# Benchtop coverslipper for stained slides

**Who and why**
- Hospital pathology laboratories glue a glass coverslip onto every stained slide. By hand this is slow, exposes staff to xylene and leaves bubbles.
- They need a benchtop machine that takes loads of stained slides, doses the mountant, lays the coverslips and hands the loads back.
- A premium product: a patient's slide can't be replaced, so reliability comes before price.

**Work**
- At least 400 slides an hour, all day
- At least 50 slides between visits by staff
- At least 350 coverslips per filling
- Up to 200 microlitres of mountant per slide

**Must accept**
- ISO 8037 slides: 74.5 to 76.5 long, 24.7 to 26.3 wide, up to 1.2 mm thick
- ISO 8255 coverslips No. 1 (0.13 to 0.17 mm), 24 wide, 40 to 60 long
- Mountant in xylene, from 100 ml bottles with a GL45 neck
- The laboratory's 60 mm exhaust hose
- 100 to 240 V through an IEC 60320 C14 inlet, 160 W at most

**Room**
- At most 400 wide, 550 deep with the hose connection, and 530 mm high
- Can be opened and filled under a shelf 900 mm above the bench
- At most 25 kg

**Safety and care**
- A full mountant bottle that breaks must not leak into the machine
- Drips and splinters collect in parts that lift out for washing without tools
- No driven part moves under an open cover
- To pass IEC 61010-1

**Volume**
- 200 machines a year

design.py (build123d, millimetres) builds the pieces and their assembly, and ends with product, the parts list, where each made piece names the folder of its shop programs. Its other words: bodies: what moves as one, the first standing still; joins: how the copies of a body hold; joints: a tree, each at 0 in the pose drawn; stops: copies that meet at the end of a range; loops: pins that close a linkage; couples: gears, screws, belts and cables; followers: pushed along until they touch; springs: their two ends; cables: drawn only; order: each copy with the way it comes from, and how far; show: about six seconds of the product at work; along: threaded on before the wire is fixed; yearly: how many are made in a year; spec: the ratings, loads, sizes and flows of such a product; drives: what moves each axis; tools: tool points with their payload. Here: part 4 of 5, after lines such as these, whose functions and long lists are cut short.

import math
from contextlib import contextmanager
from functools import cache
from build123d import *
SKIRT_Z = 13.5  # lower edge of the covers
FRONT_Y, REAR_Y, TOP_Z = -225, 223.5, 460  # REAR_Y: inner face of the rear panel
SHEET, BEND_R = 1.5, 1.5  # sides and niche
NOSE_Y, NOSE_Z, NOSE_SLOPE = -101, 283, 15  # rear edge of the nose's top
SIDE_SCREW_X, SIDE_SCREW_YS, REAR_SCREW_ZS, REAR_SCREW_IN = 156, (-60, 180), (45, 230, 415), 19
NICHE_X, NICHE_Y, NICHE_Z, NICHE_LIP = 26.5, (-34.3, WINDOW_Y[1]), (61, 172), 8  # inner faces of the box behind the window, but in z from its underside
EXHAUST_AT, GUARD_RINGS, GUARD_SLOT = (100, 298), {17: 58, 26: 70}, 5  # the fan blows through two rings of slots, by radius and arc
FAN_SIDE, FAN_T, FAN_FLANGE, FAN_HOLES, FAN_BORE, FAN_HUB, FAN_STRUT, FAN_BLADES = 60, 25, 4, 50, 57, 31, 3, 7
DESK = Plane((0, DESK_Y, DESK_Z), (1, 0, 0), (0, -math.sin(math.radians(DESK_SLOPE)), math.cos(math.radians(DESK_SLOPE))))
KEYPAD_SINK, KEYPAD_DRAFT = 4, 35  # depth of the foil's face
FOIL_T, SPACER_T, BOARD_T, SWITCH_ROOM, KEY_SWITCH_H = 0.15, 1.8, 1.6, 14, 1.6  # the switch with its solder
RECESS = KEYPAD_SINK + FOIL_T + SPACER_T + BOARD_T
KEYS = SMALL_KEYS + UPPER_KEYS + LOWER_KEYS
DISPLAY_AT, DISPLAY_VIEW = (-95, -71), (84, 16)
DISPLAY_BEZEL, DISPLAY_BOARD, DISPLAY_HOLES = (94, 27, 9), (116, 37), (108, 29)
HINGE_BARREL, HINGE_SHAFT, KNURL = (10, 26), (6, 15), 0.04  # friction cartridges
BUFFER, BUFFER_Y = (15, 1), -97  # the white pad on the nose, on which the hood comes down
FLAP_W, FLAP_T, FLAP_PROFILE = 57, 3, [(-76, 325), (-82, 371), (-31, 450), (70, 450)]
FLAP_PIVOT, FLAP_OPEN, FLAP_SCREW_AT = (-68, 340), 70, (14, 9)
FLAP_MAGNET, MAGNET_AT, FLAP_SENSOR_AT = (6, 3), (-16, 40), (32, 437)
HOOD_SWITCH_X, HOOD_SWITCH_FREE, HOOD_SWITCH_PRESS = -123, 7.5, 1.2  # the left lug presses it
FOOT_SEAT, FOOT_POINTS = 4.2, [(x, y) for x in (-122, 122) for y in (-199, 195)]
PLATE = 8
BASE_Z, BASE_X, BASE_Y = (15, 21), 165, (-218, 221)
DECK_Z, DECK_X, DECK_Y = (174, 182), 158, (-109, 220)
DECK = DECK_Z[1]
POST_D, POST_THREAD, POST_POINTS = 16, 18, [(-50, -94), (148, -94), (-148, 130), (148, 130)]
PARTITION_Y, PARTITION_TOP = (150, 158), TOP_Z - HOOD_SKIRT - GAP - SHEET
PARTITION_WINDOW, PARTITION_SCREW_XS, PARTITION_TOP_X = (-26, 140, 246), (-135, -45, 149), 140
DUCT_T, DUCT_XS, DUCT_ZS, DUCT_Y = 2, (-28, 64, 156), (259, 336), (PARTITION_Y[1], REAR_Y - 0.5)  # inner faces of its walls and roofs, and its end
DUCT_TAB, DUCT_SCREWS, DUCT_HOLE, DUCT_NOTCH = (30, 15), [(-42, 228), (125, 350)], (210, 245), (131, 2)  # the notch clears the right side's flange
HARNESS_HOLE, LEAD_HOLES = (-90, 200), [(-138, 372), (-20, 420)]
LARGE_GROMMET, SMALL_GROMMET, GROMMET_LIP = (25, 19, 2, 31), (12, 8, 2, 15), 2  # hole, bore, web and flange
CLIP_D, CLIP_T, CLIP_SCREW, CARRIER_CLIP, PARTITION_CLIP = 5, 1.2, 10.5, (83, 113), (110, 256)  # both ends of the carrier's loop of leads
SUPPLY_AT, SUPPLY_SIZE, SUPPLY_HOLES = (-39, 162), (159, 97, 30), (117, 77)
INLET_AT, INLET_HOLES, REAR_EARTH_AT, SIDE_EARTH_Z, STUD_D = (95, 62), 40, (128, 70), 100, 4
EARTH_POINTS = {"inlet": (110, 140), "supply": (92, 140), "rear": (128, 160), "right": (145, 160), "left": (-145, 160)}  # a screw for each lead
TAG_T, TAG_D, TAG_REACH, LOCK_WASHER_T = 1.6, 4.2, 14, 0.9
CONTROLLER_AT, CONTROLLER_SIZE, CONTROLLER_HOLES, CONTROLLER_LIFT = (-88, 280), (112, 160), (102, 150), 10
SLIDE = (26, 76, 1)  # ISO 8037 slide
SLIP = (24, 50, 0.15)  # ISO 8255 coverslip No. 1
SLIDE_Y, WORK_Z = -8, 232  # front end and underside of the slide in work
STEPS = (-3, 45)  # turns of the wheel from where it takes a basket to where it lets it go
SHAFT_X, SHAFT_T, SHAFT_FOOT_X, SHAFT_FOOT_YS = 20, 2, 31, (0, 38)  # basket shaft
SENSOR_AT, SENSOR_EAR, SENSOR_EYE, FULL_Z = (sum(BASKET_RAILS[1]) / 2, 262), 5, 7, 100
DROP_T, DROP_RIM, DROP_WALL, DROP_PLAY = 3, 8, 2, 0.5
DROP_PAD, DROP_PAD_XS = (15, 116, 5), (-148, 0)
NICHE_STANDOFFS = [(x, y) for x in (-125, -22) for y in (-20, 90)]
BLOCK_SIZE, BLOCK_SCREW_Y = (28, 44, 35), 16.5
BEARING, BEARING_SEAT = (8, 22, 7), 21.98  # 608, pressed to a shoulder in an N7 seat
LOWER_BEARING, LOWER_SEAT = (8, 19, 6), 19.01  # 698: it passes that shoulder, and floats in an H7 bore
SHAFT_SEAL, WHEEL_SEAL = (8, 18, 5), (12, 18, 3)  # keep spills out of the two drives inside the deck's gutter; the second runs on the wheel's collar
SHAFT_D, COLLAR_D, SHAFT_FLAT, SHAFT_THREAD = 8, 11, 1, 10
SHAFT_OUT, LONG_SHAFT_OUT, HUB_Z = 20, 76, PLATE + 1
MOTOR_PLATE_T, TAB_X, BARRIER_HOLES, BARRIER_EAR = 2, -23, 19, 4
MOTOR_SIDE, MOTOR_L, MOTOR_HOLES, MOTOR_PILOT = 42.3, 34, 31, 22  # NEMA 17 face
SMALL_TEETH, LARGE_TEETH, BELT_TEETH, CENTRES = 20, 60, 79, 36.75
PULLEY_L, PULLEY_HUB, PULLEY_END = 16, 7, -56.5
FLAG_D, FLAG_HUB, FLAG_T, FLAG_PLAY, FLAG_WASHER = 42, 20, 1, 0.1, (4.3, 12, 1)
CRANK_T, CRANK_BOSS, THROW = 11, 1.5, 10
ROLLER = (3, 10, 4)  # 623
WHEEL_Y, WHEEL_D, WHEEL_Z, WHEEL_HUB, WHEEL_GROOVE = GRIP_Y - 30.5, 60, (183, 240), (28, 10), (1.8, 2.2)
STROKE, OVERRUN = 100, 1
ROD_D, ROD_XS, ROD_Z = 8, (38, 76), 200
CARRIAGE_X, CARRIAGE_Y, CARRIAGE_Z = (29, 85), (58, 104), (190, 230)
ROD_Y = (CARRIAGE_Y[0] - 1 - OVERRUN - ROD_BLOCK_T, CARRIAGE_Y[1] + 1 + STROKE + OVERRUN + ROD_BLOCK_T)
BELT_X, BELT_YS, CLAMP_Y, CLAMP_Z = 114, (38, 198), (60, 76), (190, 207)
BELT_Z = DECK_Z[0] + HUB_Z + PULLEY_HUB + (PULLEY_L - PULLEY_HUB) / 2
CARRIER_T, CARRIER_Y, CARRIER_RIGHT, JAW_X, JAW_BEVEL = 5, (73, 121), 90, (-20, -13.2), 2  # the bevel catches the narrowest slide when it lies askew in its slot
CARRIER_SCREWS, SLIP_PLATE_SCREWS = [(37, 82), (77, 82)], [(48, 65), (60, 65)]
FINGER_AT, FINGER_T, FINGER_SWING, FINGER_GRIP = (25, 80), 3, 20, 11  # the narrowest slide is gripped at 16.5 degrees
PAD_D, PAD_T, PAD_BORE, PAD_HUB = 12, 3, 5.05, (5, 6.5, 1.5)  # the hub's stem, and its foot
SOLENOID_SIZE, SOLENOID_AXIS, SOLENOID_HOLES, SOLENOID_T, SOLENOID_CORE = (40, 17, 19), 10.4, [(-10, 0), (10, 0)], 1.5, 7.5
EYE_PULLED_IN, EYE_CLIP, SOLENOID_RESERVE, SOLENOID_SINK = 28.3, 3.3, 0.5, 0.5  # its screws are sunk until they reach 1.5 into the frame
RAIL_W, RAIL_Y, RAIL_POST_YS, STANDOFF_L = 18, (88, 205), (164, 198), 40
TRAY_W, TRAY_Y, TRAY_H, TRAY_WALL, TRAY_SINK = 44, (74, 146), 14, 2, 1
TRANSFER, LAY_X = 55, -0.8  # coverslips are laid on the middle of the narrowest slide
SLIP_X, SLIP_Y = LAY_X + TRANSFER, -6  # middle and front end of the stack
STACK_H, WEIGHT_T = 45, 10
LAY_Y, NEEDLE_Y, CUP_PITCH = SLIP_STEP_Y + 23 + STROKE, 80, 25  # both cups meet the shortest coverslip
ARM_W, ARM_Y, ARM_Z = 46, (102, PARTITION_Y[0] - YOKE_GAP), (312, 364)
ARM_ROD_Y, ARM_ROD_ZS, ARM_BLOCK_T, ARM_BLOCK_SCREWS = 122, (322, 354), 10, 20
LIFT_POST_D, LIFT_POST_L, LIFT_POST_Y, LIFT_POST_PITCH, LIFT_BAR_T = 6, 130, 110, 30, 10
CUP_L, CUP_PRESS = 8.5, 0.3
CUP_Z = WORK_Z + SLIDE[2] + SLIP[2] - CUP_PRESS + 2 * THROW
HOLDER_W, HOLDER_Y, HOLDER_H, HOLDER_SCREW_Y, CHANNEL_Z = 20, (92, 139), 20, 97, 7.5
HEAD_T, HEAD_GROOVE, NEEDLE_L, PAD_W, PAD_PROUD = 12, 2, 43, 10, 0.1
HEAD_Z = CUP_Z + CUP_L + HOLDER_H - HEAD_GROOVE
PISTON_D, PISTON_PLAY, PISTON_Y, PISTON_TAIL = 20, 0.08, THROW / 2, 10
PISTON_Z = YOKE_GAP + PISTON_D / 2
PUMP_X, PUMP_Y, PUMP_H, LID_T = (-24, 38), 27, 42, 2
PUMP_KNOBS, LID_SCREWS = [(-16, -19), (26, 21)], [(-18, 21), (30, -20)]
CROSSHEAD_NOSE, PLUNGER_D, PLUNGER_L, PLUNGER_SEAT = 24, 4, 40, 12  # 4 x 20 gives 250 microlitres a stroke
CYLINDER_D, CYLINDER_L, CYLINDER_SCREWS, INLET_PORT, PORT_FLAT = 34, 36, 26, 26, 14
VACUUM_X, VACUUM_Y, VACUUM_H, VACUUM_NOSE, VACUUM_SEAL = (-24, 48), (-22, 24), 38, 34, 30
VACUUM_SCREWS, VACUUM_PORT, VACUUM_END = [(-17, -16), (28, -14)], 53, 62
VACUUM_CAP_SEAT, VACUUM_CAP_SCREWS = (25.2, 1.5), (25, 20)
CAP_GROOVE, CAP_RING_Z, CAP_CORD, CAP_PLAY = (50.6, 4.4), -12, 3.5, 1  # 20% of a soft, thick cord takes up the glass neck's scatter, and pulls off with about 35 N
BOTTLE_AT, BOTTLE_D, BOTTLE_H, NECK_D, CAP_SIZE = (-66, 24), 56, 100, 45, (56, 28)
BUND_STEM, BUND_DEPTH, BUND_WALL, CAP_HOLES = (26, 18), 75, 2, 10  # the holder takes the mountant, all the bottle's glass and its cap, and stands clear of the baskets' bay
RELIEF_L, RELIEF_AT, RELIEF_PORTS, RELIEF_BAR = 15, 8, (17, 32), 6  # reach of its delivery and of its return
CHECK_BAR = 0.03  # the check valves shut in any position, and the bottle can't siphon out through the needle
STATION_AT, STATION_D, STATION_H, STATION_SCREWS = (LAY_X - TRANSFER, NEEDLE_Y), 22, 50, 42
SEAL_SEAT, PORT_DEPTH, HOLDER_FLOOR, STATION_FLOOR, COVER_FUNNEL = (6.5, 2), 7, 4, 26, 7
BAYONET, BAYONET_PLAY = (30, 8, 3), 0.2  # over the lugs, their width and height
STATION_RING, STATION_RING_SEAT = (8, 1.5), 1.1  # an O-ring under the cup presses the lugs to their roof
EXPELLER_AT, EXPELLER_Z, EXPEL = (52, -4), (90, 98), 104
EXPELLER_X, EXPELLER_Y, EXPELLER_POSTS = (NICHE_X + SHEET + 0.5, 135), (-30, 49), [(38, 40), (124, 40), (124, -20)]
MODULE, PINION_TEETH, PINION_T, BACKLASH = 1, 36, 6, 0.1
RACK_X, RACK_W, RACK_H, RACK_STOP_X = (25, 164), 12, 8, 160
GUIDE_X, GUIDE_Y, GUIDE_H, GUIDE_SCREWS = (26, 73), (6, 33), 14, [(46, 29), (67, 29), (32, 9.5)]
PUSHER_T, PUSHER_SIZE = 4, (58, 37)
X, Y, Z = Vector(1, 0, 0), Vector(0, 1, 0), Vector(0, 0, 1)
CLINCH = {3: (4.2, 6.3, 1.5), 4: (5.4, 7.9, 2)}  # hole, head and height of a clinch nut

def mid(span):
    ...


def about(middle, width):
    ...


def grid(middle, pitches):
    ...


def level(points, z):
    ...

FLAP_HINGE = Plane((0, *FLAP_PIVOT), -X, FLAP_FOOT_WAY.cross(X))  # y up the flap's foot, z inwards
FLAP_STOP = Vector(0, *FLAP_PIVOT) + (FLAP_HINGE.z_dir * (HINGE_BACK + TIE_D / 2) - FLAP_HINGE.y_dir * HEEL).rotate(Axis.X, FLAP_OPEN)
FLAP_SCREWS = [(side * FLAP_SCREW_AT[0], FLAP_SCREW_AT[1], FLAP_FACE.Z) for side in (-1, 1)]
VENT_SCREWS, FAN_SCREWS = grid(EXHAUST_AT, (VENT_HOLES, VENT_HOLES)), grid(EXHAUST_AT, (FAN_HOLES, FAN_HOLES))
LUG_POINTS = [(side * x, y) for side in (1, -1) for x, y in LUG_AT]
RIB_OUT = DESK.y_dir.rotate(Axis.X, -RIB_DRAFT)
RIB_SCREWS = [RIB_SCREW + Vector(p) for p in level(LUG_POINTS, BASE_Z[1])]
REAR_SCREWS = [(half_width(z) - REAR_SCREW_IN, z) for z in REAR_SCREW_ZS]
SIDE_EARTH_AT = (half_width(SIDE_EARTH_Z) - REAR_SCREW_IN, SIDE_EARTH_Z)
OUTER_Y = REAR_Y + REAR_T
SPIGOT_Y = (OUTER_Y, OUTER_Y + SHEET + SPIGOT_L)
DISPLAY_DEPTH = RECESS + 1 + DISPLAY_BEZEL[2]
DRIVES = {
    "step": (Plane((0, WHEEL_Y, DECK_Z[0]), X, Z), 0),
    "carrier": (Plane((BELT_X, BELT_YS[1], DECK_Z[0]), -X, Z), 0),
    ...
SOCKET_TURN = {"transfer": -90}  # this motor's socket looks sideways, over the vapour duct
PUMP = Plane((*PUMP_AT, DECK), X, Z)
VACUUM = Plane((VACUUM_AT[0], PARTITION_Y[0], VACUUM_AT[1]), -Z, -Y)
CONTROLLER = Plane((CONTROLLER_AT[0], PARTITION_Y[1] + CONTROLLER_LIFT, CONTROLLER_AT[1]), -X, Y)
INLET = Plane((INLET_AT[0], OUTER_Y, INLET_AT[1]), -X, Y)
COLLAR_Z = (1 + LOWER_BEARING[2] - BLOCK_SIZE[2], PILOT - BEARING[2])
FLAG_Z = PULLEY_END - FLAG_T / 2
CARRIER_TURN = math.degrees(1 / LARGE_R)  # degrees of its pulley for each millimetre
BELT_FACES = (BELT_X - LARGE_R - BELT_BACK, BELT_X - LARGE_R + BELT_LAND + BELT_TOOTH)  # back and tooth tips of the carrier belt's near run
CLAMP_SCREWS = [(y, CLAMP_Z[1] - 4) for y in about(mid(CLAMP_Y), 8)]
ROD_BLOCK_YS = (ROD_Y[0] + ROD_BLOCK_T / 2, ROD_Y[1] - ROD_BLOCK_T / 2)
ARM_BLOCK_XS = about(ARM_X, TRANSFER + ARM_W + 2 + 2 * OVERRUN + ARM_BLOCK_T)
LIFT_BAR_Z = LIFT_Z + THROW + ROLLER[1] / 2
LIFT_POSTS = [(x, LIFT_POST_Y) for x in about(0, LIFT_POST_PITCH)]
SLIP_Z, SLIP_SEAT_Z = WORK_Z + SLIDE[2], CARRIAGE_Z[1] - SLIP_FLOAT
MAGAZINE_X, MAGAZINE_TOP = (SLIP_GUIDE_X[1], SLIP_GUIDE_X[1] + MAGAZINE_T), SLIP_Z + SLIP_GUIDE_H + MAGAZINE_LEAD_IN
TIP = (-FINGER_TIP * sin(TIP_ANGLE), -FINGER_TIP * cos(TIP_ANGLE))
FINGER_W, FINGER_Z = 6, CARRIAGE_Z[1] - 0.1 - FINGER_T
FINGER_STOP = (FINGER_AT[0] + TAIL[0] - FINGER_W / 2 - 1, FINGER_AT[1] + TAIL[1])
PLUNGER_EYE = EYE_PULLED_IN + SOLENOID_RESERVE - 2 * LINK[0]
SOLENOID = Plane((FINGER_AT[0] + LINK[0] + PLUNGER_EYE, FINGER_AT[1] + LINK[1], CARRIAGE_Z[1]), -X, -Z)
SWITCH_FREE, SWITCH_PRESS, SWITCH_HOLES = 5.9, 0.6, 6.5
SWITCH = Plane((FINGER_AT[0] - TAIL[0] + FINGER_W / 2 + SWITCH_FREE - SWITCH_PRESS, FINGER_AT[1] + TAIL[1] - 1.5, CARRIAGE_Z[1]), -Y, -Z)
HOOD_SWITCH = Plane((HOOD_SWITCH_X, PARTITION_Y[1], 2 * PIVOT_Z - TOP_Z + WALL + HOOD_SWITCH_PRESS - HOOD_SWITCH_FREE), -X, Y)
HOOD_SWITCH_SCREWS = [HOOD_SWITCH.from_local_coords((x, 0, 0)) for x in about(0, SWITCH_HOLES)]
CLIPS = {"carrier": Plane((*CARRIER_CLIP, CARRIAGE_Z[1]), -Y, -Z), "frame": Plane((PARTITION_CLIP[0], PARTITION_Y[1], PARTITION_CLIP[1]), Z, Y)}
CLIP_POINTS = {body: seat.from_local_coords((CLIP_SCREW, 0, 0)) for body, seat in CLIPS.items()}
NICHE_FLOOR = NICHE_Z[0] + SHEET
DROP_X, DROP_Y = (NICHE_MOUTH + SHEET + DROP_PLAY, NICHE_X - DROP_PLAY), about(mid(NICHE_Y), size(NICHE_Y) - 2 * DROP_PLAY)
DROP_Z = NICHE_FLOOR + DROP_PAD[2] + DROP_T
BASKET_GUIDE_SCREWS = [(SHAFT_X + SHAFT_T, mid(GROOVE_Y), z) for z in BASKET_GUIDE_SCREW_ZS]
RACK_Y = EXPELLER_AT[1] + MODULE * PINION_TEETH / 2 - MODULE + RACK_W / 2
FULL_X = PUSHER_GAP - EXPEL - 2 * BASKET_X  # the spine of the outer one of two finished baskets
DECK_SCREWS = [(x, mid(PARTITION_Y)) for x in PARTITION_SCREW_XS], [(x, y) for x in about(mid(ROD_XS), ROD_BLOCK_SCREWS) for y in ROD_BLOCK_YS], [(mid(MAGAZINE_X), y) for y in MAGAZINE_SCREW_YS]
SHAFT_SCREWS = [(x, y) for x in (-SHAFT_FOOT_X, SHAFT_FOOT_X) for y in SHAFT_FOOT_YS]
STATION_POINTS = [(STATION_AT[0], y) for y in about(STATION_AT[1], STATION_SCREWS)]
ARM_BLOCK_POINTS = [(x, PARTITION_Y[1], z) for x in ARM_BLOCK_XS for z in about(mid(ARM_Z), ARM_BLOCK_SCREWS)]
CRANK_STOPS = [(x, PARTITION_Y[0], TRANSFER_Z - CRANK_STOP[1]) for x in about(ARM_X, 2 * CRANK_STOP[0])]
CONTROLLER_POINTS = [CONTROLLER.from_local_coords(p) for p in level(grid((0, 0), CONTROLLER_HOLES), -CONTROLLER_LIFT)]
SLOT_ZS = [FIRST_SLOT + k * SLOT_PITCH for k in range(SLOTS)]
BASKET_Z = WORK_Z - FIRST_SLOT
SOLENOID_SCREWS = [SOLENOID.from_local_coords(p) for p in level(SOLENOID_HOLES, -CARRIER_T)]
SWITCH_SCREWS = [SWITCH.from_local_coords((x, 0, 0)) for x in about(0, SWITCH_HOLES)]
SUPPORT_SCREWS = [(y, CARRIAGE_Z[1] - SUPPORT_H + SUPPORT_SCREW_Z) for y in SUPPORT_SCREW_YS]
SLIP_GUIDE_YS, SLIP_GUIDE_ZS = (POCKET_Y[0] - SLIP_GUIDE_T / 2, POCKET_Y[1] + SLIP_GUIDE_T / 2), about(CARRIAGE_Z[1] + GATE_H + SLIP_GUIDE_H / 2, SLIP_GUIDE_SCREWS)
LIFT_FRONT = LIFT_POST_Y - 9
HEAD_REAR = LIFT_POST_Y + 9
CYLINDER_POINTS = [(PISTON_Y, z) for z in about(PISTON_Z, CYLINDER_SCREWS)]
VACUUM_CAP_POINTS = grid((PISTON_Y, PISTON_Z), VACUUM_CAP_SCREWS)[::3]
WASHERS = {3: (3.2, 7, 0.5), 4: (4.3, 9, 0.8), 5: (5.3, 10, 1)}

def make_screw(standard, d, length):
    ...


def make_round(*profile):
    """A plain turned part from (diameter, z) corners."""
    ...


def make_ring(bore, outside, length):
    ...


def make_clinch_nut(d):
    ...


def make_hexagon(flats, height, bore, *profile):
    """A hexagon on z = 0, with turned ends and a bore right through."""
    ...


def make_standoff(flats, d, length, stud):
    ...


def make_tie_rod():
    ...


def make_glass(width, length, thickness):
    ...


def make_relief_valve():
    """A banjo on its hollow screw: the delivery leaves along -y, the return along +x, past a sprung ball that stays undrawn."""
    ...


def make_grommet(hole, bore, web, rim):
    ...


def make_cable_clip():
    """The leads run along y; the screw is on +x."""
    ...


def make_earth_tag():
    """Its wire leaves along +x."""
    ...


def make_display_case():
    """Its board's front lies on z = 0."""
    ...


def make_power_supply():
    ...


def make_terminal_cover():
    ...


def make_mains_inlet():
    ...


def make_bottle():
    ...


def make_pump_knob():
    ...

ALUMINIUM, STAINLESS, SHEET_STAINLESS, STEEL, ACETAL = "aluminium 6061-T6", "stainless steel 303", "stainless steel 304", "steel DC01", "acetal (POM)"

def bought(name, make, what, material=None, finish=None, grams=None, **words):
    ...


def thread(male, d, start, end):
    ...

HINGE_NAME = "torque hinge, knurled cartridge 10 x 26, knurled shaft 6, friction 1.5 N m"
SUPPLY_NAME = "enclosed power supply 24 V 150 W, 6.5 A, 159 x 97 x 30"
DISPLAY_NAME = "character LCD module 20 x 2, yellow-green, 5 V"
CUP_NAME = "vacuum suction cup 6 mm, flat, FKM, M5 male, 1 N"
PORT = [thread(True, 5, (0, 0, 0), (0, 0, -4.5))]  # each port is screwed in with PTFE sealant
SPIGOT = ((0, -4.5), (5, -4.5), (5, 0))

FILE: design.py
bought("Hose fitting", lambda: make_hexagon(8, 4, 2.5, *SPIGOT, (6, 0), (6, 6), (8, 6), (8, 12), (6, 13), (0, 13)), "hose fitting M5 with union nut, for 4 mm PTFE hose", "stainless steel 316", "stainless steel", 4, threads=PORT)
bought("Check valve", lambda: make_hexagon(10, 15, 2, *SPIGOT, (6, 0), (6, 17), (8, 17), (8, 23), (6, 24), (0, 24)),
       f"spring-loaded ball check valve M5, opens at {CHECK_BAR} bar, with union nut for 4 mm PTFE hose, PTFE seat", "stainless steel 316", "stainless steel", 11, threads=PORT)
bought("Relief valve", make_relief_valve, f"banjo relief valve M5, opens at {RELIEF_BAR} bar, with union nuts for 4 mm PTFE hose, PTFE seat", "stainless steel 316", "stainless steel", 21, threads=PORT)
bought("Needle", lambda: make_hexagon(8, 5, 1.1, *SPIGOT, (1.6, 0), (1.6, NEEDLE_L), (0, NEEDLE_L)), "blunt dispensing needle 16 G x 38, M5 hub", "stainless steel 316", "stainless steel", 3, threads=PORT)
bought("Vacuum switch", lambda: make_hexagon(10, 4, 0, *SPIGOT, (5, 4), (18, 4), (18, 24), (10, 24), (10, 28), (0, 28)), "vacuum switch M5, set to -30 kPa, dry contact 0.1 A", "brass", "black plastic", 22, threads=PORT)
bought("Cup fitting", lambda: make_hexagon(8, 3, 1.5, *SPIGOT, (3, 0), (3, 5.5), (0, 5.5)), CUP_NAME, "brass", "nickel", 2, threads=PORT)
bought("Cup", lambda: make_round((3, 3), (4.8, 3), (4.8, 6.5), (6, CUP_L), (5.4, CUP_L), (1.5, 7.7), (1.5, 5.5), (3, 5.5)), CUP_NAME, "rubber FKM", "black rubber", 0.07, flexible=True)
bought("Pump knob", make_pump_knob, "mushroom knob 25 with stud M5 x 50", "steel and PA6", "black plastic", 13, threads=[thread(True, 5, (0, 0, -25), (0, 0, -50))])
bought("Bottle", make_bottle, "laboratory bottle 100 ml, GL45", "glass", "clear", 115)
bought("Glass slide", lambda: make_glass(*SLIDE), "microscope slide 76 x 26 x 1", "glass", "clear", 4.9, prop=True)
bought("Coverslip", lambda: make_glass(*SLIP), "coverslip 24 x 50, No. 1", "glass", "clear", 0.45, prop=True)
bought("Coverslip stack", lambda: make_glass(*SLIP[:2], STACK_H), "stack of 300 coverslips 24 x 50", "glass", "clear", 135, prop=True)
bought("Standoff", lambda: make_standoff(7, 4, STANDOFF_L, 6), "hexagon standoff M4 x 40, male and female", "brass", "nickel", 13,
       threads=[thread(True, 4, (0, 0, 0), (0, 0, -6)), thread(False, 4, (0, 0, STANDOFF_L), (0, 0, STANDOFF_L - 12))])
bought("Board standoff", lambda: make_standoff(5.5, 3, CONTROLLER_LIFT, 6), "hexagon standoff M3 x 10, male and female", "brass", "nickel", 2,
       threads=[thread(True, 3, (0, 0, 0), (0, 0, -6)), thread(False, 3, (0, 0, CONTROLLER_LIFT), (0, 0, 2))])
bought("Tie rod", make_tie_rod, "round spacer 6 x 40, tapped M3", STAINLESS, "stainless steel", 8, threads=[thread(False, 3, (0, 0, s * SHAFT_X), (0, 0, s * (SHAFT_X - 10))) for s in (1, -1)])
bought("Foot", lambda: make_round((5.3, 0), (28, 0), (28, -14), (26, -15), (11, -15), (11, -FOOT_SEAT), (5.3, -FOOT_SEAT)), "cylindrical rubber foot 28 x 15, screw hole M5, with steel washer", "rubber", "#6d7175 rubber", 11)
bought("Hood buffer", lambda: make_round((0, 0), (BUFFER[0], 0), (BUFFER[0], BUFFER[1] / 2), (BUFFER[0] - 1, BUFFER[1]), (0, BUFFER[1])), "self-adhesive bumper pad 15 x 1, white", "rubber", "#f4f5f3 rubber", 0.2)
(barrel_d, barrel_l), (pivot_d, pivot_l) = HINGE_BARREL, HINGE_SHAFT
bought("Hinge barrel", lambda: make_round((0, -barrel_l), (barrel_d - 0.8, -barrel_l), (barrel_d + KNURL, 1 - barrel_l), (barrel_d + KNURL, 0), (pivot_d, 0), (pivot_d, 4 - barrel_l), (0, 4 - barrel_l)),
       HINGE_NAME, "steel", "zinc steel", 11)
bought("Hinge shaft", lambda: make_round((0, 4.5 - barrel_l), (pivot_d + KNURL, 4.5 - barrel_l), (pivot_d + KNURL, pivot_l - 1), (pivot_d - 0.6, pivot_l), (0, pivot_l)), HINGE_NAME, "steel", "steel", 8)
bought("Display case", make_display_case, DISPLAY_NAME, "glass-filled epoxy board", "black", 22)
bought("Display screen", lambda: make_glass(DISPLAY_VIEW[0] + 1, DISPLAY_VIEW[1] + 1, 3), DISPLAY_NAME, "glass", "#cfe6b0 plastic, lit", 12)
bought("Power supply", make_power_supply, SUPPLY_NAME, "aluminium", "aluminium", 480,
       threads=[thread(False, 3, (*p, 0), (*p, 3)) for p in grid((0, 0), SUPPLY_HOLES)])
bought("Terminal cover", make_terminal_cover, SUPPLY_NAME, "PC", "clear", 2)
bought("Mains inlet", make_mains_inlet, "IEC appliance inlet C14 with two-pole switch and two fuses T 1.6 A, screwed", "PA6 V0", "black plastic", 30)
for d in CLINCH:
    bought(f"Clinch nut M{d}", lambda d=d: make_clinch_nut(d), f"CLINCH M{d}")
bought("Nut M4", lambda: make_hexagon(7, 3.2, 4), "ISO4032 M4")
bought("Lock nut M5", lambda: make_hexagon(8, 4.7, 5, (0, 4.7), (7.5, 4.7), (6.4, 6.2), (0, 6.2)), "ISO7040 M5")
for d, sizes in WASHERS.items():
    bought(f"Washer M{d}", lambda sizes=sizes: make_ring(*sizes), f"ISO7089 M{d}")
bought("Large washer", lambda: make_ring(*FLAG_WASHER), "large or penny washer ISO7093 M4, 12 x 1, zinc steel", "mild steel", "zinc steel", 0.77)
bought("Lock washer", lambda: make_ring(4.1, 7.6, LOCK_WASHER_T), "spring lock washer M4, DIN 127 B, 4.1 x 7.6 x 0.9", "zinc steel", "zinc steel", 0.19)
bought("Earth tag", make_earth_tag, "bare ring terminal 2.5 mm2, M4", "copper, tinned", "tin", 1.2)
bought("Earth stud", lambda: make_round((0, 0), (STUD_D, 0), (STUD_D, 11.5), (3.1, 12), (0, 12)), "STUD M4x12")
for name, sizes, grams in (("Large grommet", LARGE_GROMMET, 3), ("Small grommet", SMALL_GROMMET, 1)):
    bought(name, lambda sizes=sizes: make_grommet(*sizes), "rubber grommet for a {0} mm hole, {0} x {1}, {2} mm panel".format(*sizes), "rubber", "black rubber", grams, flexible=True)
bought("Cable clip", make_cable_clip, "nylon P-clip 5 mm, 10 wide, M4, black", "PA6", "black plastic", 0.6, flexible=True)
bought("Display screw", lambda: make_round((0, 2.4), (3.6, 2.4), (5.5, 1.4), (5.5, 0), (2.9, 0), (2.9, -7.2), (0.6, -9.5), (0, -9.5)), "TAPPING 2.9x9.5")


# ---- Assembly, in the order of work. Set screws, and screws in what turns or slides, go in with threadlocker.
PLACES, BODIES, JOINS, JOINTS, COUPLES, ORDER = {}, {"frame": []}, [], [], [], []
benches = [ORDER]
CAP, BUTTON, SUNK, SET = "ISO4762", "ISO7380", "ISO10642", "ISO4026"


def at(point=(0, 0, 0), z=Z, x=None):
    return Location(Plane(point, x_dir=x, z_dir=z))


def place(piece, location=Location(), body="frame"):
    """Adds a copy, and returns its name."""
    PLACES.setdefault(piece, []).append(location)
    BODIES.setdefault(body, []).append(f"{piece}-{len(PLACES[piece])}")
    return BODIES[body][-1]


def step(names, way=None, travel=0, **words):
    benches[-1].append({"put": names, **({"from": list(way), "travel": travel} if way else {}), **words})
    return names


def fit(piece, locations=Location(), body="frame", way=None, travel=0, **words):
    """Adds one copy or several, in one step."""
    names = step([place(piece, where, body) for where in (locations if isinstance(locations, list) else [locations])], way, travel, **words)
    return names if isinstance(locations, list) else names[0]


def screws(standard, d, length, out, points, body="frame", travel=0):
    name = {CAP: "Cap screw", BUTTON: "Button screw", SUNK: "Countersunk screw", SET: "Set screw"}[standard] + f" M{d}x{length}"
    bought(name, lambda: make_screw(standard, d, length), f"{standard} M{d}x{length}")
    return fit(name, [at(p, out) for p in points], body, out, travel or length + 6)


def washered(standard, d, length, out, points, body="frame"):
    """Screws with a plain washer each."""
    fit(f"Washer M{d}", [at(p, out) for p in points], body, out, 10)
    screws(standard, d, length, out, [Vector(p) + out * WASHERS[d][2] for p in points], body)


def join(how, names, other):
    JOINS.extend([name, other, how] for name in ([names] if isinstance(names, str) else names))


def joint(name, kind, on, where, axis, span=None, **words):
    JOINTS.append({"name": name, "type": kind, "on": on, "moves": name, "at": list(where), "axis": list(axis), **({"range": list(span)} if span else {}), **words})


@contextmanager
def group(name, way=None, travel=0, **words):
    """What is fitted inside is built on the bench first."""
    benches.append([])
    yield
    steps = benches.pop()
    benches[-1].append({"group": name, "steps": steps})
    step([f"@{name}"], way, travel, **words)


def rings(name, location, inner_body, outer_body, way, travel):
    return step([place(f"{name} inner ring", location, inner_body), place(f"{name} outer ring", location, outer_body)], way, travel)


UNITS = {}


def drive_unit(name, span=None, **words):
    """Motor, belt, shaft in its bearing block, flag and light barrier, screwed to the back of a plate."""
    seat, phase = DRIVES[name]
    unit, out, spot = Location(seat), seat.z_dir, seat.from_local_coords
    shaft_body, rotor, spun = f"{name} shaft", f"{name} rotor", unit * Rot(0, 0, phase)
    low, plate_low = -BLOCK_SIZE[2], -BLOCK_SIZE[2] - MOTOR_PLATE_T
    motor = unit * Pos(CENTRES, 0, low) * Rot(0, 0, SOCKET_TURN.get(name, 0)) * Rot(180, 0, 0)
    keyed = unit * Pos(CENTRES, 0, 0) * Rot(0, 0, 180 + 180 / SMALL_TEETH)
    with group(f"{name} drive", -out, 90 if name == "step" else 30):
        housing = fit("Bearing block", unit)
        with group(f"{name} spindle", out, 70):  # each ring is pressed by its own face: the inner ones to the collar, then the upper outer one to its shoulder
            shaft = fit("Wheel shaft" if name == "step" else "Drive shaft", spun, shaft_body)
            upper = rings("Bearing", unit * Pos(0, 0, COLLAR_Z[1]), shaft_body, "frame", out, 90)
            lower = rings("Lower bearing", unit * Pos(0, 0, COLLAR_Z[0] - LOWER_BEARING[2]), shaft_body, "frame", -out, 40)
        join("press", [upper[0], lower[0]], shaft)
        join("press", upper[1], housing)
        with group(f"{name} motor plate", -out, 30):
            plate = fit("Motor plate", unit)
            join("press", fit("Clinch nut M3", [at(spot((TAB_X, y, FLAG_Z)), seat.x_dir) for y in about(0, BARRIER_HOLES)], way=seat.x_dir, travel=10), plate)
        screws(BUTTON, 4, 10, -out, [spot((0, y, plate_low)) for y in about(0, 2 * BLOCK_SCREW_Y)])
        caps, _, spindle = step([place("Motor caps", motor), place("Motor stator", motor), place("Motor shaft", keyed * Pos(0, 0, low) * Rot(180, 0, 0), rotor)], out, 65)
        screws(CAP, 3, 6, -out, [spot(p) for p in level(grid((CENTRES, 0), (MOTOR_HOLES, MOTOR_HOLES)), plate_low)])
        pulleys = []
        for piece, frame, body, flat, d in (("Motor pulley", keyed, rotor, 2, 3), ("Shaft pulley", spun, shaft_body, SHAFT_D / 2 - SHAFT_FLAT, 4)):
            pulleys.append(fit(piece, frame * Pos(0, 0, PULLEY_END), body, -out, 30))
            set_screw(frame, flat, PULLEY_END + PULLEY_HUB / 2, body, d)
        belt = fit("Drive belt", unit * Pos(0, 0, PULLEY_END + (PULLEY_L + PULLEY_HUB) / 2), in_place="wound")  # slipped over the pulleys, and tightened by the motor
        fit("Home flag", spun * Pos(0, 0, PULLEY_END - FLAG_T), shaft_body, -out, 15)
        fit("Large washer", at(spot((0, 0, PULLEY_END - FLAG_T)), -out), shaft_body, -out, 10)
        screws(BUTTON, 4, 8, -out, [spot((0, 0, PULLEY_END - FLAG_T - FLAG_WASHER[2]))], shaft_body)
        fit("Light barrier", unit * at((TAB_X - MOTOR_PLATE_T, 0, FLAG_Z), -X, Z), way=-seat.x_dir, travel=20)
        screws(CAP, 3, 8, -seat.x_dir, [spot((TAB_X - MOTOR_PLATE_T - BARRIER_EAR, y, FLAG_Z)) for y in about(0, BARRIER_HOLES)])
    screws(SUNK, 4, 16, out, [spot((0, y, PLATE)) for y in about(0, 2 * BLOCK_SCREW_Y)])
    joint(shaft_body, "hinge", "frame", seat.origin, out, span, **words)
    joint(rotor, "hinge", "frame", spot((CENTRES, 0, 0)), out)
    COUPLES.append({"follows": rotor, "drive": shaft_body, "between": pulleys, "belt": belt})
    UNITS[name] = [caps, spindle]
    return spun


def set_screw(frame, flat, z, body, d=4, length=6):
    """Bears on a shaft's flat from the frame's -x side."""
    face = Plane(frame)
    screws(SET, d, length, -face.x_dir, [face.from_local_coords((-flat - length, 0, z))], body)


def crank_drive(name, piece, throw, span, **words):
    """A drive unit with a crank and its roller; returns the roller's outer ring and where it runs."""
    spun, body = drive_unit(name, span, **words), f"{name} shaft"
    out, top = Plane(spun).z_dir, HUB_Z + CRANK_T + CRANK_BOSS
    fit(piece, spun * Pos(0, 0, HUB_Z), body, out, 20)
    set_screw(spun, SHAFT_D / 2 - SHAFT_FLAT, HUB_Z + CRANK_T / 2, body)
    _, roller = rings("Roller", spun * Pos(throw, 0, top), body, f"{name} roller", out, 10)
    screws(BUTTON, 3, 12, out, [(spun * Pos(throw, 0, top + ROLLER[2])).position], body)
    middle = (spun * Pos(throw, 0, top + ROLLER[2] / 2)).position
    joint(f"{name} roller", "hinge", body, middle, out)
    return roller, list(middle)


def bushes(piece, owner, body, axis, ends):
    for way, points in zip((-axis, axis), ends):
        join("press", fit(piece, [at(p, way) for p in points], body, way, 15), owner)


def port(piece, point, way, body="frame"):
    return fit(piece, at(point, way), body, way, 12)


def cable_clip(body):
    out = CLIPS[body].z_dir
    fit("Cable clip", Location(CLIPS[body]), body, out, 15)
    washered(BUTTON, 4, 8, out, [CLIP_POINTS[body] + out * 2 * CLIP_T], body)


def sensor_seat(wall, face, out):
    """Two clinch nuts side by side, about this point on the outside of a wall; returns the plane that they give."""
    seat = Plane(face, -Z, out)
    join("press", fit("Clinch nut M3", [at(seat.from_local_coords((0, y, 0)), out) for y in about(0, BARRIER_HOLES)], way=out, travel=10), wall)
    return seat.offset(CLINCH[3][2])


def sensor(piece, seat):
    fit(piece, Location(seat), way=seat.z_dir, travel=10)
    screws(CAP, 3, 8, seat.z_dir, [seat.from_local_coords((0, y, SENSOR_EAR)) for y in about(0, BARRIER_HOLES)])


TAGS = {}


def earth_tag(name, seat):
    """A ring terminal on bare metal, and its lock washer; returns where the screw or nut bears."""
    TAGS[name] = seat
    fit("Earth tag", Location(seat), way=seat.z_dir, travel=15)
    fit("Lock washer", Location(seat.offset(TAG_T)), way=seat.z_dir, travel=15)
    return seat.offset(TAG_T + LOCK_WASHER_T).origin


def earth_stud(name, panel, x, z, faces):
    """Pressed into a panel between these two y; its lead leaves downwards."""
    join("press", fit("Earth stud", at((x, faces[1], z), -Y), way=Y, travel=20), panel)
    fit("Nut M4", at(earth_tag(f"{name} stud", Plane((x, faces[0], z), -Z, -Y)), -Y), way=-Y, travel=15)


# Base: feet, supply, output niche and expeller
fit("Base plate")
fit("Foot", [Pos(p) for p in level(FOOT_POINTS, BASE_Z[0])], way=-Z, travel=20)
screws(CAP, 5, 10, -Z, level(FOOT_POINTS, BASE_Z[0] - FOOT_SEAT))
step([place(piece, Pos(*SUPPLY_AT, BASE_Z[1])) for piece in ("Power supply", "Terminal cover")], Z, 40)
screws(SUNK, 3, 8, -Z, level(grid(SUPPLY_AT, SUPPLY_HOLES), BASE_Z[0]))
screws(CAP, 4, 8, Z, [earth_tag(name, Plane((*point, BASE_Z[1]), {"supply": -X, "inlet": -Y, "rear": -Y}.get(name, Y), Z)) for name, point in EARTH_POINTS.items()])
fit("Standoff", [Pos(p) for p in level(NICHE_STANDOFFS, BASE_Z[1])], way=Z, travel=15)
fit("Expeller post", [Pos(p) for p in level(EXPELLER_POSTS, BASE_Z[1])], way=Z, travel=20)
fit("Deck post", [Pos(p) for p in level(POST_POINTS, BASE_Z[1])], way=Z, travel=20)
screws(SUNK, 5, 20, -Z, level(POST_POINTS + EXPELLER_POSTS, BASE_Z[0]))
with group("expeller", Z, 80):
    fit("Expeller plate")
    spun = drive_unit("expeller")
    fit("Pinion", spun * Pos(0, 0, HUB_Z), "expeller shaft", Z, 20)
    set_screw(spun, SHAFT_D / 2 - SHAFT_FLAT, HUB_Z + PINION_T + 2.8, "expeller shaft")
    fit("Rack", Pos(0, RACK_Y, EXPELLER_Z[1]), "expeller", Z, 20)
    screws(CAP, 3, 6, Z, [(RACK_STOP_X, RACK_Y, EXPELLER_Z[1] + RACK_H)], "expeller")
    RACK_STOP = BODIES["expeller"][-1]
    fit("Rack guide", Pos(0, 0, EXPELLER_Z[1]), way=Z, travel=25)
    screws(CAP, 3, 20, Z, level(GUIDE_SCREWS, EXPELLER_Z[1] + GUIDE_H))
screws(SUNK, 5, 20, Z, level(EXPELLER_POSTS, EXPELLER_Z[1]))
with group("niche", path=[[-12, 0, 0], [0, 0, 160]]):
    sensor("Basket sensor", sensor_seat(fit("Output niche"), (FULL_X, NICHE_Y[0] - SHEET, FULL_Z), -Y))
screws(BUTTON, 4, 8, Z, level(NICHE_STANDOFFS, NICHE_FLOOR))
fit("Pusher", Pos(RACK_X[0], RACK_Y, EXPELLER_Z[1] + RACK_H / 2), "expeller", -X, 15)
screws(SUNK, 4, 12, -X, [(RACK_X[0] - PUSHER_T, RACK_Y, EXPELLER_Z[1] + RACK_H / 2)], "expeller")
pads = fit("Drop pad", [Pos(x, mid(DROP_Y), NICHE_FLOOR) for x in DROP_PAD_XS], way=Z, travel=20)
join("glue", pads, "Output niche-1")
fit("Drop plate", Pos(0, 0, DROP_Z), path=[[0, 0, 4], [-200, 0, 0]])
for pad in pads:
    join("rests", "Drop plate-1", pad)

with group("work deck", Z, 100):
    fit("Deck")
    join("snap", fit("Large grommet", Pos(*HARNESS_HOLE, DECK), way=Z, travel=10), "Deck-1")
    for piece, name, sizes in (("Wheel seal", "step", WHEEL_SEAL), ("Shaft seal", "pump", SHAFT_SEAL)):  # flush with the deck's face
        join("press", fit(piece, Location(DRIVES[name][0]) * Pos(0, 0, PLATE - sizes[2]), way=Z, travel=10), "Deck-1")
    wheel_seat = drive_unit("step", [360 * turns for turns in STEPS], after={"output": EXPEL})
    _, PUMP_PIN = crank_drive("pump", "Eccentric", THROW, (0, 180))
    fit("Standoff", [Pos(0, y, DECK) for y in RAIL_POST_YS], way=Z, travel=15)
    fit("Slide rail", Pos(0, 0, DECK + STANDOFF_L), way=Z, travel=20)
    screws(SUNK, 4, 20, Z, [(0, y, WORK_Z - 0.1) for y in RAIL_POST_YS])

    with group("carrier", Z, 60):
        fit("Carriage", body="carrier")
        bushes("Rod bush", "Carriage-1", "carrier", Y, [[(x, y, ROD_Z) for x in ROD_XS] for y in CARRIAGE_Y])
        fit("Carrier rod", [at((x, ROD_Y[0], ROD_Z), Y) for x in ROD_XS], way=Y, travel=70)
        for y, way in zip(ROD_BLOCK_YS, (-Y, Y)):
            fit("Carrier rod block", Pos(mid(ROD_XS), y, DECK), way=way, travel=20)
        screws(SET, 4, 6, Z, [(x, y, ROD_Z + ROD_D / 2 + 6) for x in ROD_XS for y in ROD_BLOCK_YS])
        with group("gripper", Z, 40):
            top = CARRIAGE_Z[1] + CARRIER_T
            fit("Carrier plate", body="carrier")
            join("press", fit("Stop pin", Pos(*FINGER_STOP, top), "carrier", -Z, 15), "Carrier plate-1")
            fit("Grip finger", Pos(*FINGER_AT, FINGER_Z), "finger", -Z, 15)
            fit("Finger pivot", at((*FINGER_AT, CARRIAGE_Z[1] - 3.15), -Z), "carrier", -Z, 15)
            pad = Vector(*FINGER_AT, FINGER_Z + FINGER_T) + Vector(TIP)
            hub = fit("Pad hub", Pos(pad), "finger", Z, 15)
            join("glue", fit("Finger pad", Pos(pad + Z * PAD_HUB[2]), "finger", Z, 15), hub)
            washered(BUTTON, 3, 8, Z, [pad + Z * (PAD_HUB[2] + PAD_T)], "finger")
            EYE = SOLENOID.from_local_coords((PLUNGER_EYE, 0, SOLENOID_AXIS))
            COIL_END = SOLENOID.from_local_coords((SOLENOID_SIZE[0] / 2, 0, SOLENOID_AXIS))
            step([place("Solenoid frame", Location(SOLENOID), "carrier"), place("Solenoid spring", at(COIL_END, -X), "carrier"), place("Solenoid plunger", at(EYE, -X, Z), "solenoid")], -Z, 25)
            screws(SUNK, 3, 6, Z, [p - Z * SOLENOID_SINK for p in SOLENOID_SCREWS], "carrier")
            join("press", fit("Link pin", Pos(EYE.X, EYE.Y, FINGER_Z + FINGER_T), "finger", -Z, 20), "Grip finger-1")
            SWITCH_TIP = SWITCH.from_local_coords((-1.5, SWITCH_FREE, 2.9))
            step([place("Switch case", Location(SWITCH), "carrier"), place("Switch plunger", at(SWITCH_TIP, -SWITCH.y_dir), "switch")], -Z, 15)
            screws(CAP, 2, 10, -Z, [p - Z * 5.8 for p in SWITCH_SCREWS], "carrier")
            cable_clip("carrier")
        screws(SUNK, 4, 12, Z, level(CARRIER_SCREWS, top), "carrier")
        fit("Slip plate", Pos(SLIP_X, 0, CARRIAGE_Z[1]), "carrier", Z, 20)
        fit("Slip plate screw", [Pos(p) for p in level(SLIP_PLATE_SCREWS, SLIP_SEAT_Z)], "carrier", Z, 12)
    screws(SUNK, 4, 16, -Z, level(DECK_SCREWS[1], DECK_Z[0]))

    fit("Slip magazine", way=X, travel=60)
    screws(SUNK, 4, 16, -Z, level(DECK_SCREWS[2], DECK_Z[0]))
    fit("Stack support", path=[[0, 0, -3], [-50, 0, 0]])
    screws(CAP, 4, 20, X, [(MAGAZINE_X[1], y, z) for y, z in SUPPORT_SCREWS])
    for piece, y in zip(("Slip guide", "Slip gate"), SLIP_GUIDE_YS):
        fit(piece, Pos(MAGAZINE_X[0], y, CARRIAGE_Z[1]), way=Z, travel=100)
    washered(CAP, 3, 16, X, [(MAGAZINE_X[1], y, z) for y in SLIP_GUIDE_YS for z in SLIP_GUIDE_ZS])

    pulley_seat = drive_unit("carrier", (-(STROKE + OVERRUN) * CARRIER_TURN, OVERRUN * CARRIER_TURN))
    CARRIER_PULLEY = fit("Shaft pulley", pulley_seat * Pos(0, 0, HUB_Z), "carrier shaft", Z, 25)
    set_screw(pulley_seat, SHAFT_D / 2 - SHAFT_FLAT, HUB_Z + PULLEY_HUB / 2, "carrier shaft")
    IDLER = Vector(BELT_X, BELT_YS[0], BELT_Z)
    with group("idler", Z, 30):
        fit("Idler", at(IDLER, -Z), "idler")
        inner, outer = rings("Bearing", Pos(IDLER - Z * BEARING[2] / 2), "frame", "idler", -Z, 15)
        join("press", outer, "Idler-1")
        join("press", fit("Idler post", Pos(IDLER.X, IDLER.Y, DECK), way=-Z, travel=20), inner)
    washered(CAP, 5, 35, Z, [IDLER + Z * BEARING[2] / 2])
    fit("Washer M5", at((IDLER.X, IDLER.Y, DECK_Z[0]), -Z), way=-Z, travel=20)
    fit("Lock nut M5", at((IDLER.X, IDLER.Y, DECK_Z[0] - 1), -Z), way=-Z, travel=20)
    fit("Carrier belt", Pos(IDLER) * Rot(0, 0, 90), in_place="wound")  # slipped over pulley and idler, and tightened by the idler
    fit("Belt clamp", Pos(BELT_FACES[0], 0, 0), "carrier", path=[[3, 0, 0], [0, 0, 25]])
    screws(CAP, 3, 10, X, [(BELT_FACES[0] + 4.5, y, z) for y, z in CLAMP_SCREWS], "carrier")
    fit("Waste tray", Pos(0, mid(TRAY_Y), DECK - TRAY_SINK), path=[[0, 0, 2 * TRAY_SINK], [-60, 0, 0]])
    join("rests", "Waste tray-1", "Deck-1")

    with group("partition", Z, 80):
        fit("Partition")
        join("snap", fit("Small grommet", [at((x, PARTITION_Y[0], z), -Y) for x, z in LEAD_HOLES], way=-Y, travel=10), "Partition-1")
        cable_clip("frame")
        _, TRANSFER_PIN = crank_drive("transfer", "Transfer crank", TRANSFER / 2, (0, 180))
        screws(CAP, 4, 6, -Y, CRANK_STOPS)
        LIFT_ROLLER, _ = crank_drive("lift", "Eccentric", THROW, (0, 180), after={"carrier shaft": -STROKE * CARRIER_TURN})
        _, VACUUM_PIN = crank_drive("vacuum", "Eccentric", THROW, (-10, 190))
        with group("transfer arm", -Y, 60):
            arm = Pos(SLIP_X, 0, 0)
            posts = [(SLIP_X + x, y) for x, y in LIFT_POSTS]
            fit("Arm carriage", arm, "transfer")
            bushes("Rod bush", "Arm carriage-1", "transfer", X, [[(x, ARM_ROD_Y, z) for z in ARM_ROD_ZS] for x in about(SLIP_X, ARM_W)])
            bushes("Post bush", "Arm carriage-1", "transfer", Z, [level(posts, z) for z in ARM_Z])
            with group("head", -Z, 110):
                cups = CUP_Z + CUP_L
                fit("Transfer head", arm * Pos(0, 0, HEAD_Z), "lift")
                fit("Lift post", [Pos(p) for p in level(posts, HEAD_Z + HEAD_GROOVE)], "lift", Z, 20)
                screws(SET, 3, 6, Y, [(x, HEAD_REAR, HEAD_Z + HEAD_T / 2) for x, _ in posts], "lift")
                with group("cup holder", -Z, 20):
                    fit("Cup holder", arm * Pos(0, 0, cups), "lift")
                    screws(SET, 5, 5, Y, [(SLIP_X, HOLDER_Y[1], cups + CHANNEL_Z)], "lift")  # plugs the channel, with sealant
                    for y in about(LAY_Y, CUP_PITCH):
                        step([place(piece, at((SLIP_X, y, cups), -Z, Y), "lift") for piece in ("Cup fitting", "Cup")], -Z, 15)
                    join("glue", fit("Laying pad", Pos(SLIP_X, LAY_Y, cups), "lift", -Z, 15), "Cup holder-1")
                    port("Hose fitting", (SLIP_X - HOLDER_W / 2, LAY_Y, cups + CHANNEL_Z), -X, "lift")
                screws(CAP, 4, 16, Z, [(SLIP_X, HOLDER_SCREW_Y, HEAD_Z + HEAD_T)], "lift")
                port("Needle", (LAY_X, NEEDLE_Y, HEAD_Z), -Z, "lift")
                port("Check valve", (LAY_X, NEEDLE_Y, HEAD_Z + HEAD_T), Z, "lift")
                fit("Lift spring", Pos(*posts[0], HEAD_Z + HEAD_T), "lift", Z, 130)
            fit("Lift bar", arm * Pos(0, 0, LIFT_BAR_Z), "lift", Z, 20)
            screws(SET, 3, 6, -Y, [(x, LIFT_FRONT, LIFT_BAR_Z + LIFT_BAR_T / 2) for x, _ in posts], "lift")
            fit("Arm rod", [at((ARM_BLOCK_XS[0] - ARM_BLOCK_T / 2, ARM_ROD_Y, z), X) for z in ARM_ROD_ZS], way=-X, travel=70)
            for x, way in zip(ARM_BLOCK_XS, (-X, X)):
                fit("Arm rod block", at((x, PARTITION_Y[0], mid(ARM_Z)), -Y, Z), way=way, travel=20)
            screws(SET, 4, 6, -Y, [(x, ARM_ROD_Y - ROD_D / 2 - 6, z) for x in ARM_BLOCK_XS for z in ARM_ROD_ZS])
        screws(CAP, 4, 16, Y, ARM_BLOCK_POINTS)
        with group("vacuum cylinder", -Y, 40):
            spot = VACUUM.from_local_coords
            piston = at(spot((THROW, PISTON_Y, PISTON_Z)), VACUUM.x_dir, VACUUM.z_dir)
            fit("Vacuum cylinder", Location(VACUUM))
            with group("piston", VACUUM.x_dir, 60):
                fit("Vacuum piston", piston, "vacuum piston")
                fit("Piston seal", piston * Pos(0, 0, VACUUM_SEAL), "vacuum piston", VACUUM.x_dir, 15)
            fit("Cap seal", at(spot((VACUUM_X[1] - VACUUM_CAP_SEAT[1] / 2, PISTON_Y, PISTON_Z)), VACUUM.x_dir), way=VACUUM.x_dir, travel=10)
            fit("Vacuum cap", Location(VACUUM), way=VACUUM.x_dir, travel=10)
            screws(CAP, 3, 20, VACUUM.x_dir, [spot((VACUUM_END, y, z)) for y, z in VACUUM_CAP_POINTS])
            port("Hose fitting", spot((VACUUM_END, PISTON_Y, PISTON_Z)), VACUUM.x_dir)
            port("Vacuum switch", spot((VACUUM_PORT, PISTON_Y, VACUUM_H)), VACUUM.z_dir)
        screws(CAP, 4, 45, -Y, [spot(p) for p in level(VACUUM_SCREWS, VACUUM_H)])
        HOOD_SWITCH_TIP = HOOD_SWITCH.from_local_coords((-1.5, HOOD_SWITCH_FREE - HOOD_SWITCH_PRESS, 2.9))
        step([place("Hood switch case", Location(HOOD_SWITCH)), place("Hood switch plunger", at(HOOD_SWITCH_TIP, -Z), "hood switch")], Y, 15)
        screws(CAP, 2, 10, Y, [p + Y * 5.8 for p in HOOD_SWITCH_SCREWS])
        with group("duct", Y, 80):
            duct = fit("Vapour duct")
            join("snap", fit("Small grommet", at((DUCT_XS[0], *DUCT_HOLE), X), way=X, travel=10), duct)
        screws(BUTTON, 4, 8, Y, [(x, DUCT_Y[0] + DUCT_T, z) for x, z in DUCT_SCREWS])
        fit("Board standoff", [at(p, Y) for p in CONTROLLER_POINTS], way=Y, travel=12)
        fit("Controller board", Location(CONTROLLER), way=Y, travel=70)
        screws(CAP, 3, 6, Y, [p + Y * (CONTROLLER_LIFT + BOARD_T) for p in CONTROLLER_POINTS])
    screws(SUNK, 4, 16, -Z, level(DECK_SCREWS[0], DECK_Z[0]))

    fit("Station socket", Pos(*STATION_AT, DECK), way=Z, travel=20)
    screws(BUTTON, 4, 12, Z, level(STATION_POINTS, DECK + BAYONET[2] + 3))
    with group("wheel and basket", Z, 230):
        with group("upper basket"):
            fit("Basket", Pos(0, 0, BASKET_Z), "basket")
            fit("Glass slide", Pos(0, SLIDE_Y, WORK_Z), "slide", Y, 70)
            join("rests", fit("Glass slide", [Pos(0, SLIDE_Y, BASKET_Z + z) for z in SLOT_ZS[1:]], "basket", Y, 70), "Basket-1")
        fit("Transport wheel", wheel_seat * Pos(0, 0, WHEEL_Z[0] - DECK_Z[0]), "step shaft", -Y, 20)
    set_screw(wheel_seat, SHAFT_D / 2 - SHAFT_FLAT, WHEEL_Z[1] + WHEEL_HUB[1] / 2 - DECK_Z[0], "step shaft", length=10)
    with group("right shaft wall", Z, 330):
        fit("Right shaft wall")
        fit("Basket guide", way=-X, travel=10)
        screws(SUNK, 3, 6, X, BASKET_GUIDE_SCREWS)
    with group("left shaft wall", Z, 280):
        wall = fit("Left shaft wall")
        seats = [sensor_seat(wall, (-SHAFT_X - SHAFT_T, *where), -X) for where in (SENSOR_AT, FLAP_SENSOR_AT)]
    screws(BUTTON, 4, 8, Z, level(SHAFT_SCREWS[:2], DECK + SHAFT_T), travel=280)
    screws(BUTTON, 4, 8, Z, level(SHAFT_SCREWS[2:], DECK + SHAFT_T))
    for piece, seat in zip(("Basket sensor", "Flap sensor"), seats):
        sensor(piece, seat)
    screws(SUNK, 5, 25, -Z, [(*BOTTLE_AT, DECK_Z[0])])  # the stud for the bottle holder, which comes off by hand
    fit("Lock nut M5", Pos(*BOTTLE_AT, DECK), way=Z, travel=20)
    fit("Bottle holder", Pos(*BOTTLE_AT, DECK), way=Z, travel=30)
screws(SUNK, 5, 20, Z, level(POST_POINTS, DECK))

with group("pump", Z, 40):
    spot = PUMP.from_local_coords
    crosshead, cylinder = at(spot((THROW, PISTON_Y, PISTON_Z)), X, Z), at(spot((PUMP_X[1], PISTON_Y, PISTON_Z)), X, -Z)
    fit("Pump housing", Location(PUMP))
    with group("plunger", -X, 95):
        fit("Crosshead", crosshead, "plunger")
        fit("Plunger", crosshead * Pos(0, 0, CROSSHEAD_NOSE - PLUNGER_SEAT), "plunger", X, 20)
        set_screw(crosshead * Rot(0, 0, 180), PLUNGER_D / 2, CROSSHEAD_NOSE - PLUNGER_SEAT / 2, "plunger", 3)
    fit("Plunger seal", cylinder * Pos(0, 0, 1), way=X, travel=35)
    fit("Pump cylinder", cylinder, way=X, travel=35)
    screws(CAP, 3, 40, X, [spot((PUMP_X[1] + CYLINDER_L, y, z)) for y, z in CYLINDER_POINTS])
    OUTLET = Plane(spot((PUMP_X[1] + CYLINDER_L, PISTON_Y, PISTON_Z)), Z, X)
    fit("Relief valve", Location(OUTLET), way=X, travel=12)
    port("Check valve", spot((PUMP_X[1] + INLET_PORT, PISTON_Y + PORT_FLAT, PISTON_Z)), Y)
    fit("Pump lid", Location(PUMP) * Pos(0, 0, PUMP_H), way=Z, travel=10)
    screws(BUTTON, 3, 8, Z, [spot(p) for p in level(LID_SCREWS, PUMP_H + LID_T)])
fit("Pump knob", [Pos(spot(p)) for p in level(PUMP_KNOBS, PUMP_H + LID_T)], way=Z, travel=55)
with group("cleaning station", Z, 20, turn={"at": [*STATION_AT, DECK], "axis": [0, 0, -1], "angle": 90}):
    fit("Solvent cup", Pos(*STATION_AT, DECK + BAYONET_PLAY), "station")
    join("press", fit("Station ring", Pos(*STATION_AT, DECK + (BAYONET_PLAY + STATION_RING_SEAT) / 2), "station", -Z, 10), "Solvent cup-1")
join("rests", fit("Solvent cover", Pos(*STATION_AT, DECK + BAYONET_PLAY + STATION_H), "station", Z, 12), "Solvent cup-1")
BOTTLE_Z = DECK + BUND_STEM[1] + HOLDER_FLOOR
join("rests", fit("Bottle", Pos(*BOTTLE_AT, BOTTLE_Z), way=Z, travel=BUND_DEPTH + 10), "Bottle holder-1")
with group("bottle cap", Z, 30):
    rim = Pos(*BOTTLE_AT, BOTTLE_Z + BOTTLE_H)
    fit("Bottle cap", rim)
    join("snap", fit("Bottle ring", rim * Pos(0, 0, CAP_RING_Z), way=-Z, travel=20), "Bottle cap-1")
join("press", "Bottle ring-1", "Bottle-1")
join("rests", fit("Coverslip", Pos(SLIP_X, SLIP_Y, SLIP_Z), "carrier", Z, 90), "Slip plate-1")
fit("Coverslip stack", Pos(SLIP_X, SLIP_Y, SLIP_Z + SLIP[2]), "stack", Z, 90)
join("rests", fit("Stack weight", Pos(SLIP_X, SLIP_Y + SLIP[1] / 2, SLIP_Z + SLIP[2] + STACK_H), "stack", Z, 40), "Coverslip stack-1")
with group("lower basket", path=[[-140, 0, 0], [0, 0, DROP_RIM + 2], [-60, 0, 0]]):
    fit("Basket", Pos(0, 0, DROP_Z), "output")
    join("rests", fit("Glass slide", [Pos(0, SLIDE_Y, DROP_Z + z) for z in SLOT_ZS], "output", Y, 70), "Basket-2")

# Covers
with group("front", -Y, 140):
    spot, out = DESK.from_local_coords, DESK.z_dir
    fit("Front housing")
    fit("Housing lug", [Pos(p) for p in level(LUG_POINTS, BASE_Z[1])], way=-Z, travel=40)
    washered(CAP, 4, 12, RIB_OUT, RIB_SCREWS)
    under = "Front housing-1"
    join("glue", fit("Hood buffer", Pos(0, BUFFER_Y, NOSE_Z), way=Z, travel=10), under)
    for layer, depth in (("Panel board", RECESS), ("Keypad spacer", RECESS - BOARD_T), ("Keypad foil", KEYPAD_SINK + FOIL_T)):
        join("glue", copy := fit(layer, Location(DESK.offset(-depth)), way=out, travel=20), under)
        under = copy
    for kind, where in zip(("Small blue", "Small blue", "Small grey", "Blue", "Grey", "Grey", "Green", "Grey", "Grey", "Red"), KEYS):
        join("glue", fit(f"{kind} key", Location(DESK) * Pos(*where, -KEYPAD_SINK), way=out, travel=10), under)
    display = Location(DESK) * Pos(*DISPLAY_AT, -DISPLAY_DEPTH)
    step([place("Display case", display), place("Display screen", display * Pos(0, -(DISPLAY_VIEW[1] + 1) / 2, DISPLAY_BEZEL[2] - 3))], -out, 25)
    fit("Display screw", [at(spot(p), -out) for p in level(grid(DISPLAY_AT, DISPLAY_HOLES), -DISPLAY_DEPTH - BOARD_T)], way=-out, travel=12)
screws(CAP, 4, 12, -Z, level(LUG_POINTS, BASE_Z[0]))
with group("flap", path=[[0, -10, 4], [0, 0, 140]]):
    fit("Flap", body="flap")
    join("glue", fit("Magnet", at((*MAGNET_AT, FLAP_PROFILE[3][1] - FLAP_T), -Z), "flap", -Z, 10), "Flap-1")
    fit("Flap hinge", Location(FLAP_HINGE), "flap", FLAP_HINGE.z_dir, 20)
    screws(SUNK, 3, 10, -FLAP_HINGE.z_dir, [FLAP_HINGE.from_local_coords(p) for p in FLAP_SCREWS], "flap")
    fit("Tie rod", at((0, *FLAP_PIVOT), X), way=X, travel=50)
fit("Tie rod", at(FLAP_STOP, X), path=[[0, 30, 0], [70, 0, 0]])
for side in (1, -1):
    screws(BUTTON, 3, 8, X * side, [(side * (SHAFT_X + SHAFT_T), *p) for p in (FLAP_PIVOT, (FLAP_STOP.Y, FLAP_STOP.Z))])
for name, side in (("Left side", -1), ("Right side", 1)):
    with group(name.lower(), X * side, 40):
        panel = fit(name)
        join("press", fit("Clinch nut M4", [at((side * x, REAR_Y - SHEET, z), -Y) for x, z in REAR_SCREWS], way=-Y, travel=10), panel)
        earth_stud(name.split()[0].lower(), panel, side * SIDE_EARTH_AT[0], SIDE_EARTH_Z, (REAR_Y - SHEET, REAR_Y))
    screws(BUTTON, 4, 8, -Z, [(side * SIDE_SCREW_X, y, SKIRT_Z) for y in SIDE_SCREW_YS])
    screws(BUTTON, 4, 10, Z, [(side * PARTITION_TOP_X, mid(PARTITION_Y), PARTITION_TOP + SHEET)])
with group("rear", Y, 80):
    fit("Rear panel")
    earth_stud("rear", "Rear panel-1", *REAR_EARTH_AT, (REAR_Y, OUTER_Y))
    FAN = Plane((EXHAUST_AT[0], REAR_Y, EXHAUST_AT[1]), X, -Y)
    step([place("Fan frame", Location(FAN)), place("Fan rotor", Location(FAN), "fan")], -Y, 30)
    screws(SUNK, 4, 12, Y, [(x, OUTER_Y, z) for x, z in FAN_SCREWS])
    for x, z in FAN_SCREWS:
        corner = Vector(x - EXHAUST_AT[0], 0, z - EXHAUST_AT[1])
        fit("Nut M4", at((x, REAR_Y - FAN_FLANGE, z), -Y, corner.cross(Y)), path=[[0, -6, 0], list(corner), [0, -30, 0]])
    with group("vent adapter", Y, 80):
        fit("Vent flange", at((EXHAUST_AT[0], OUTER_Y, EXHAUST_AT[1]), Y, X))
        join("weld", fit("Vent spigot", at((EXHAUST_AT[0], SPIGOT_Y[0], EXHAUST_AT[1]), Y, X), way=Y, travel=80), "Vent flange-1")
    screws(BUTTON, 3, 5, Y, [(x, OUTER_Y + SHEET, z) for x, z in VENT_SCREWS])
    fit("Mains inlet", Location(INLET), way=Y, travel=45)
    screws(SUNK, 3, 8, Y, [INLET.from_local_coords((x, 0, 3)) for x in about(0, INLET_HOLES)])
screws(BUTTON, 4, 8, Y, [(side * x, OUTER_Y, z) for side in (1, -1) for x, z in REAR_SCREWS])
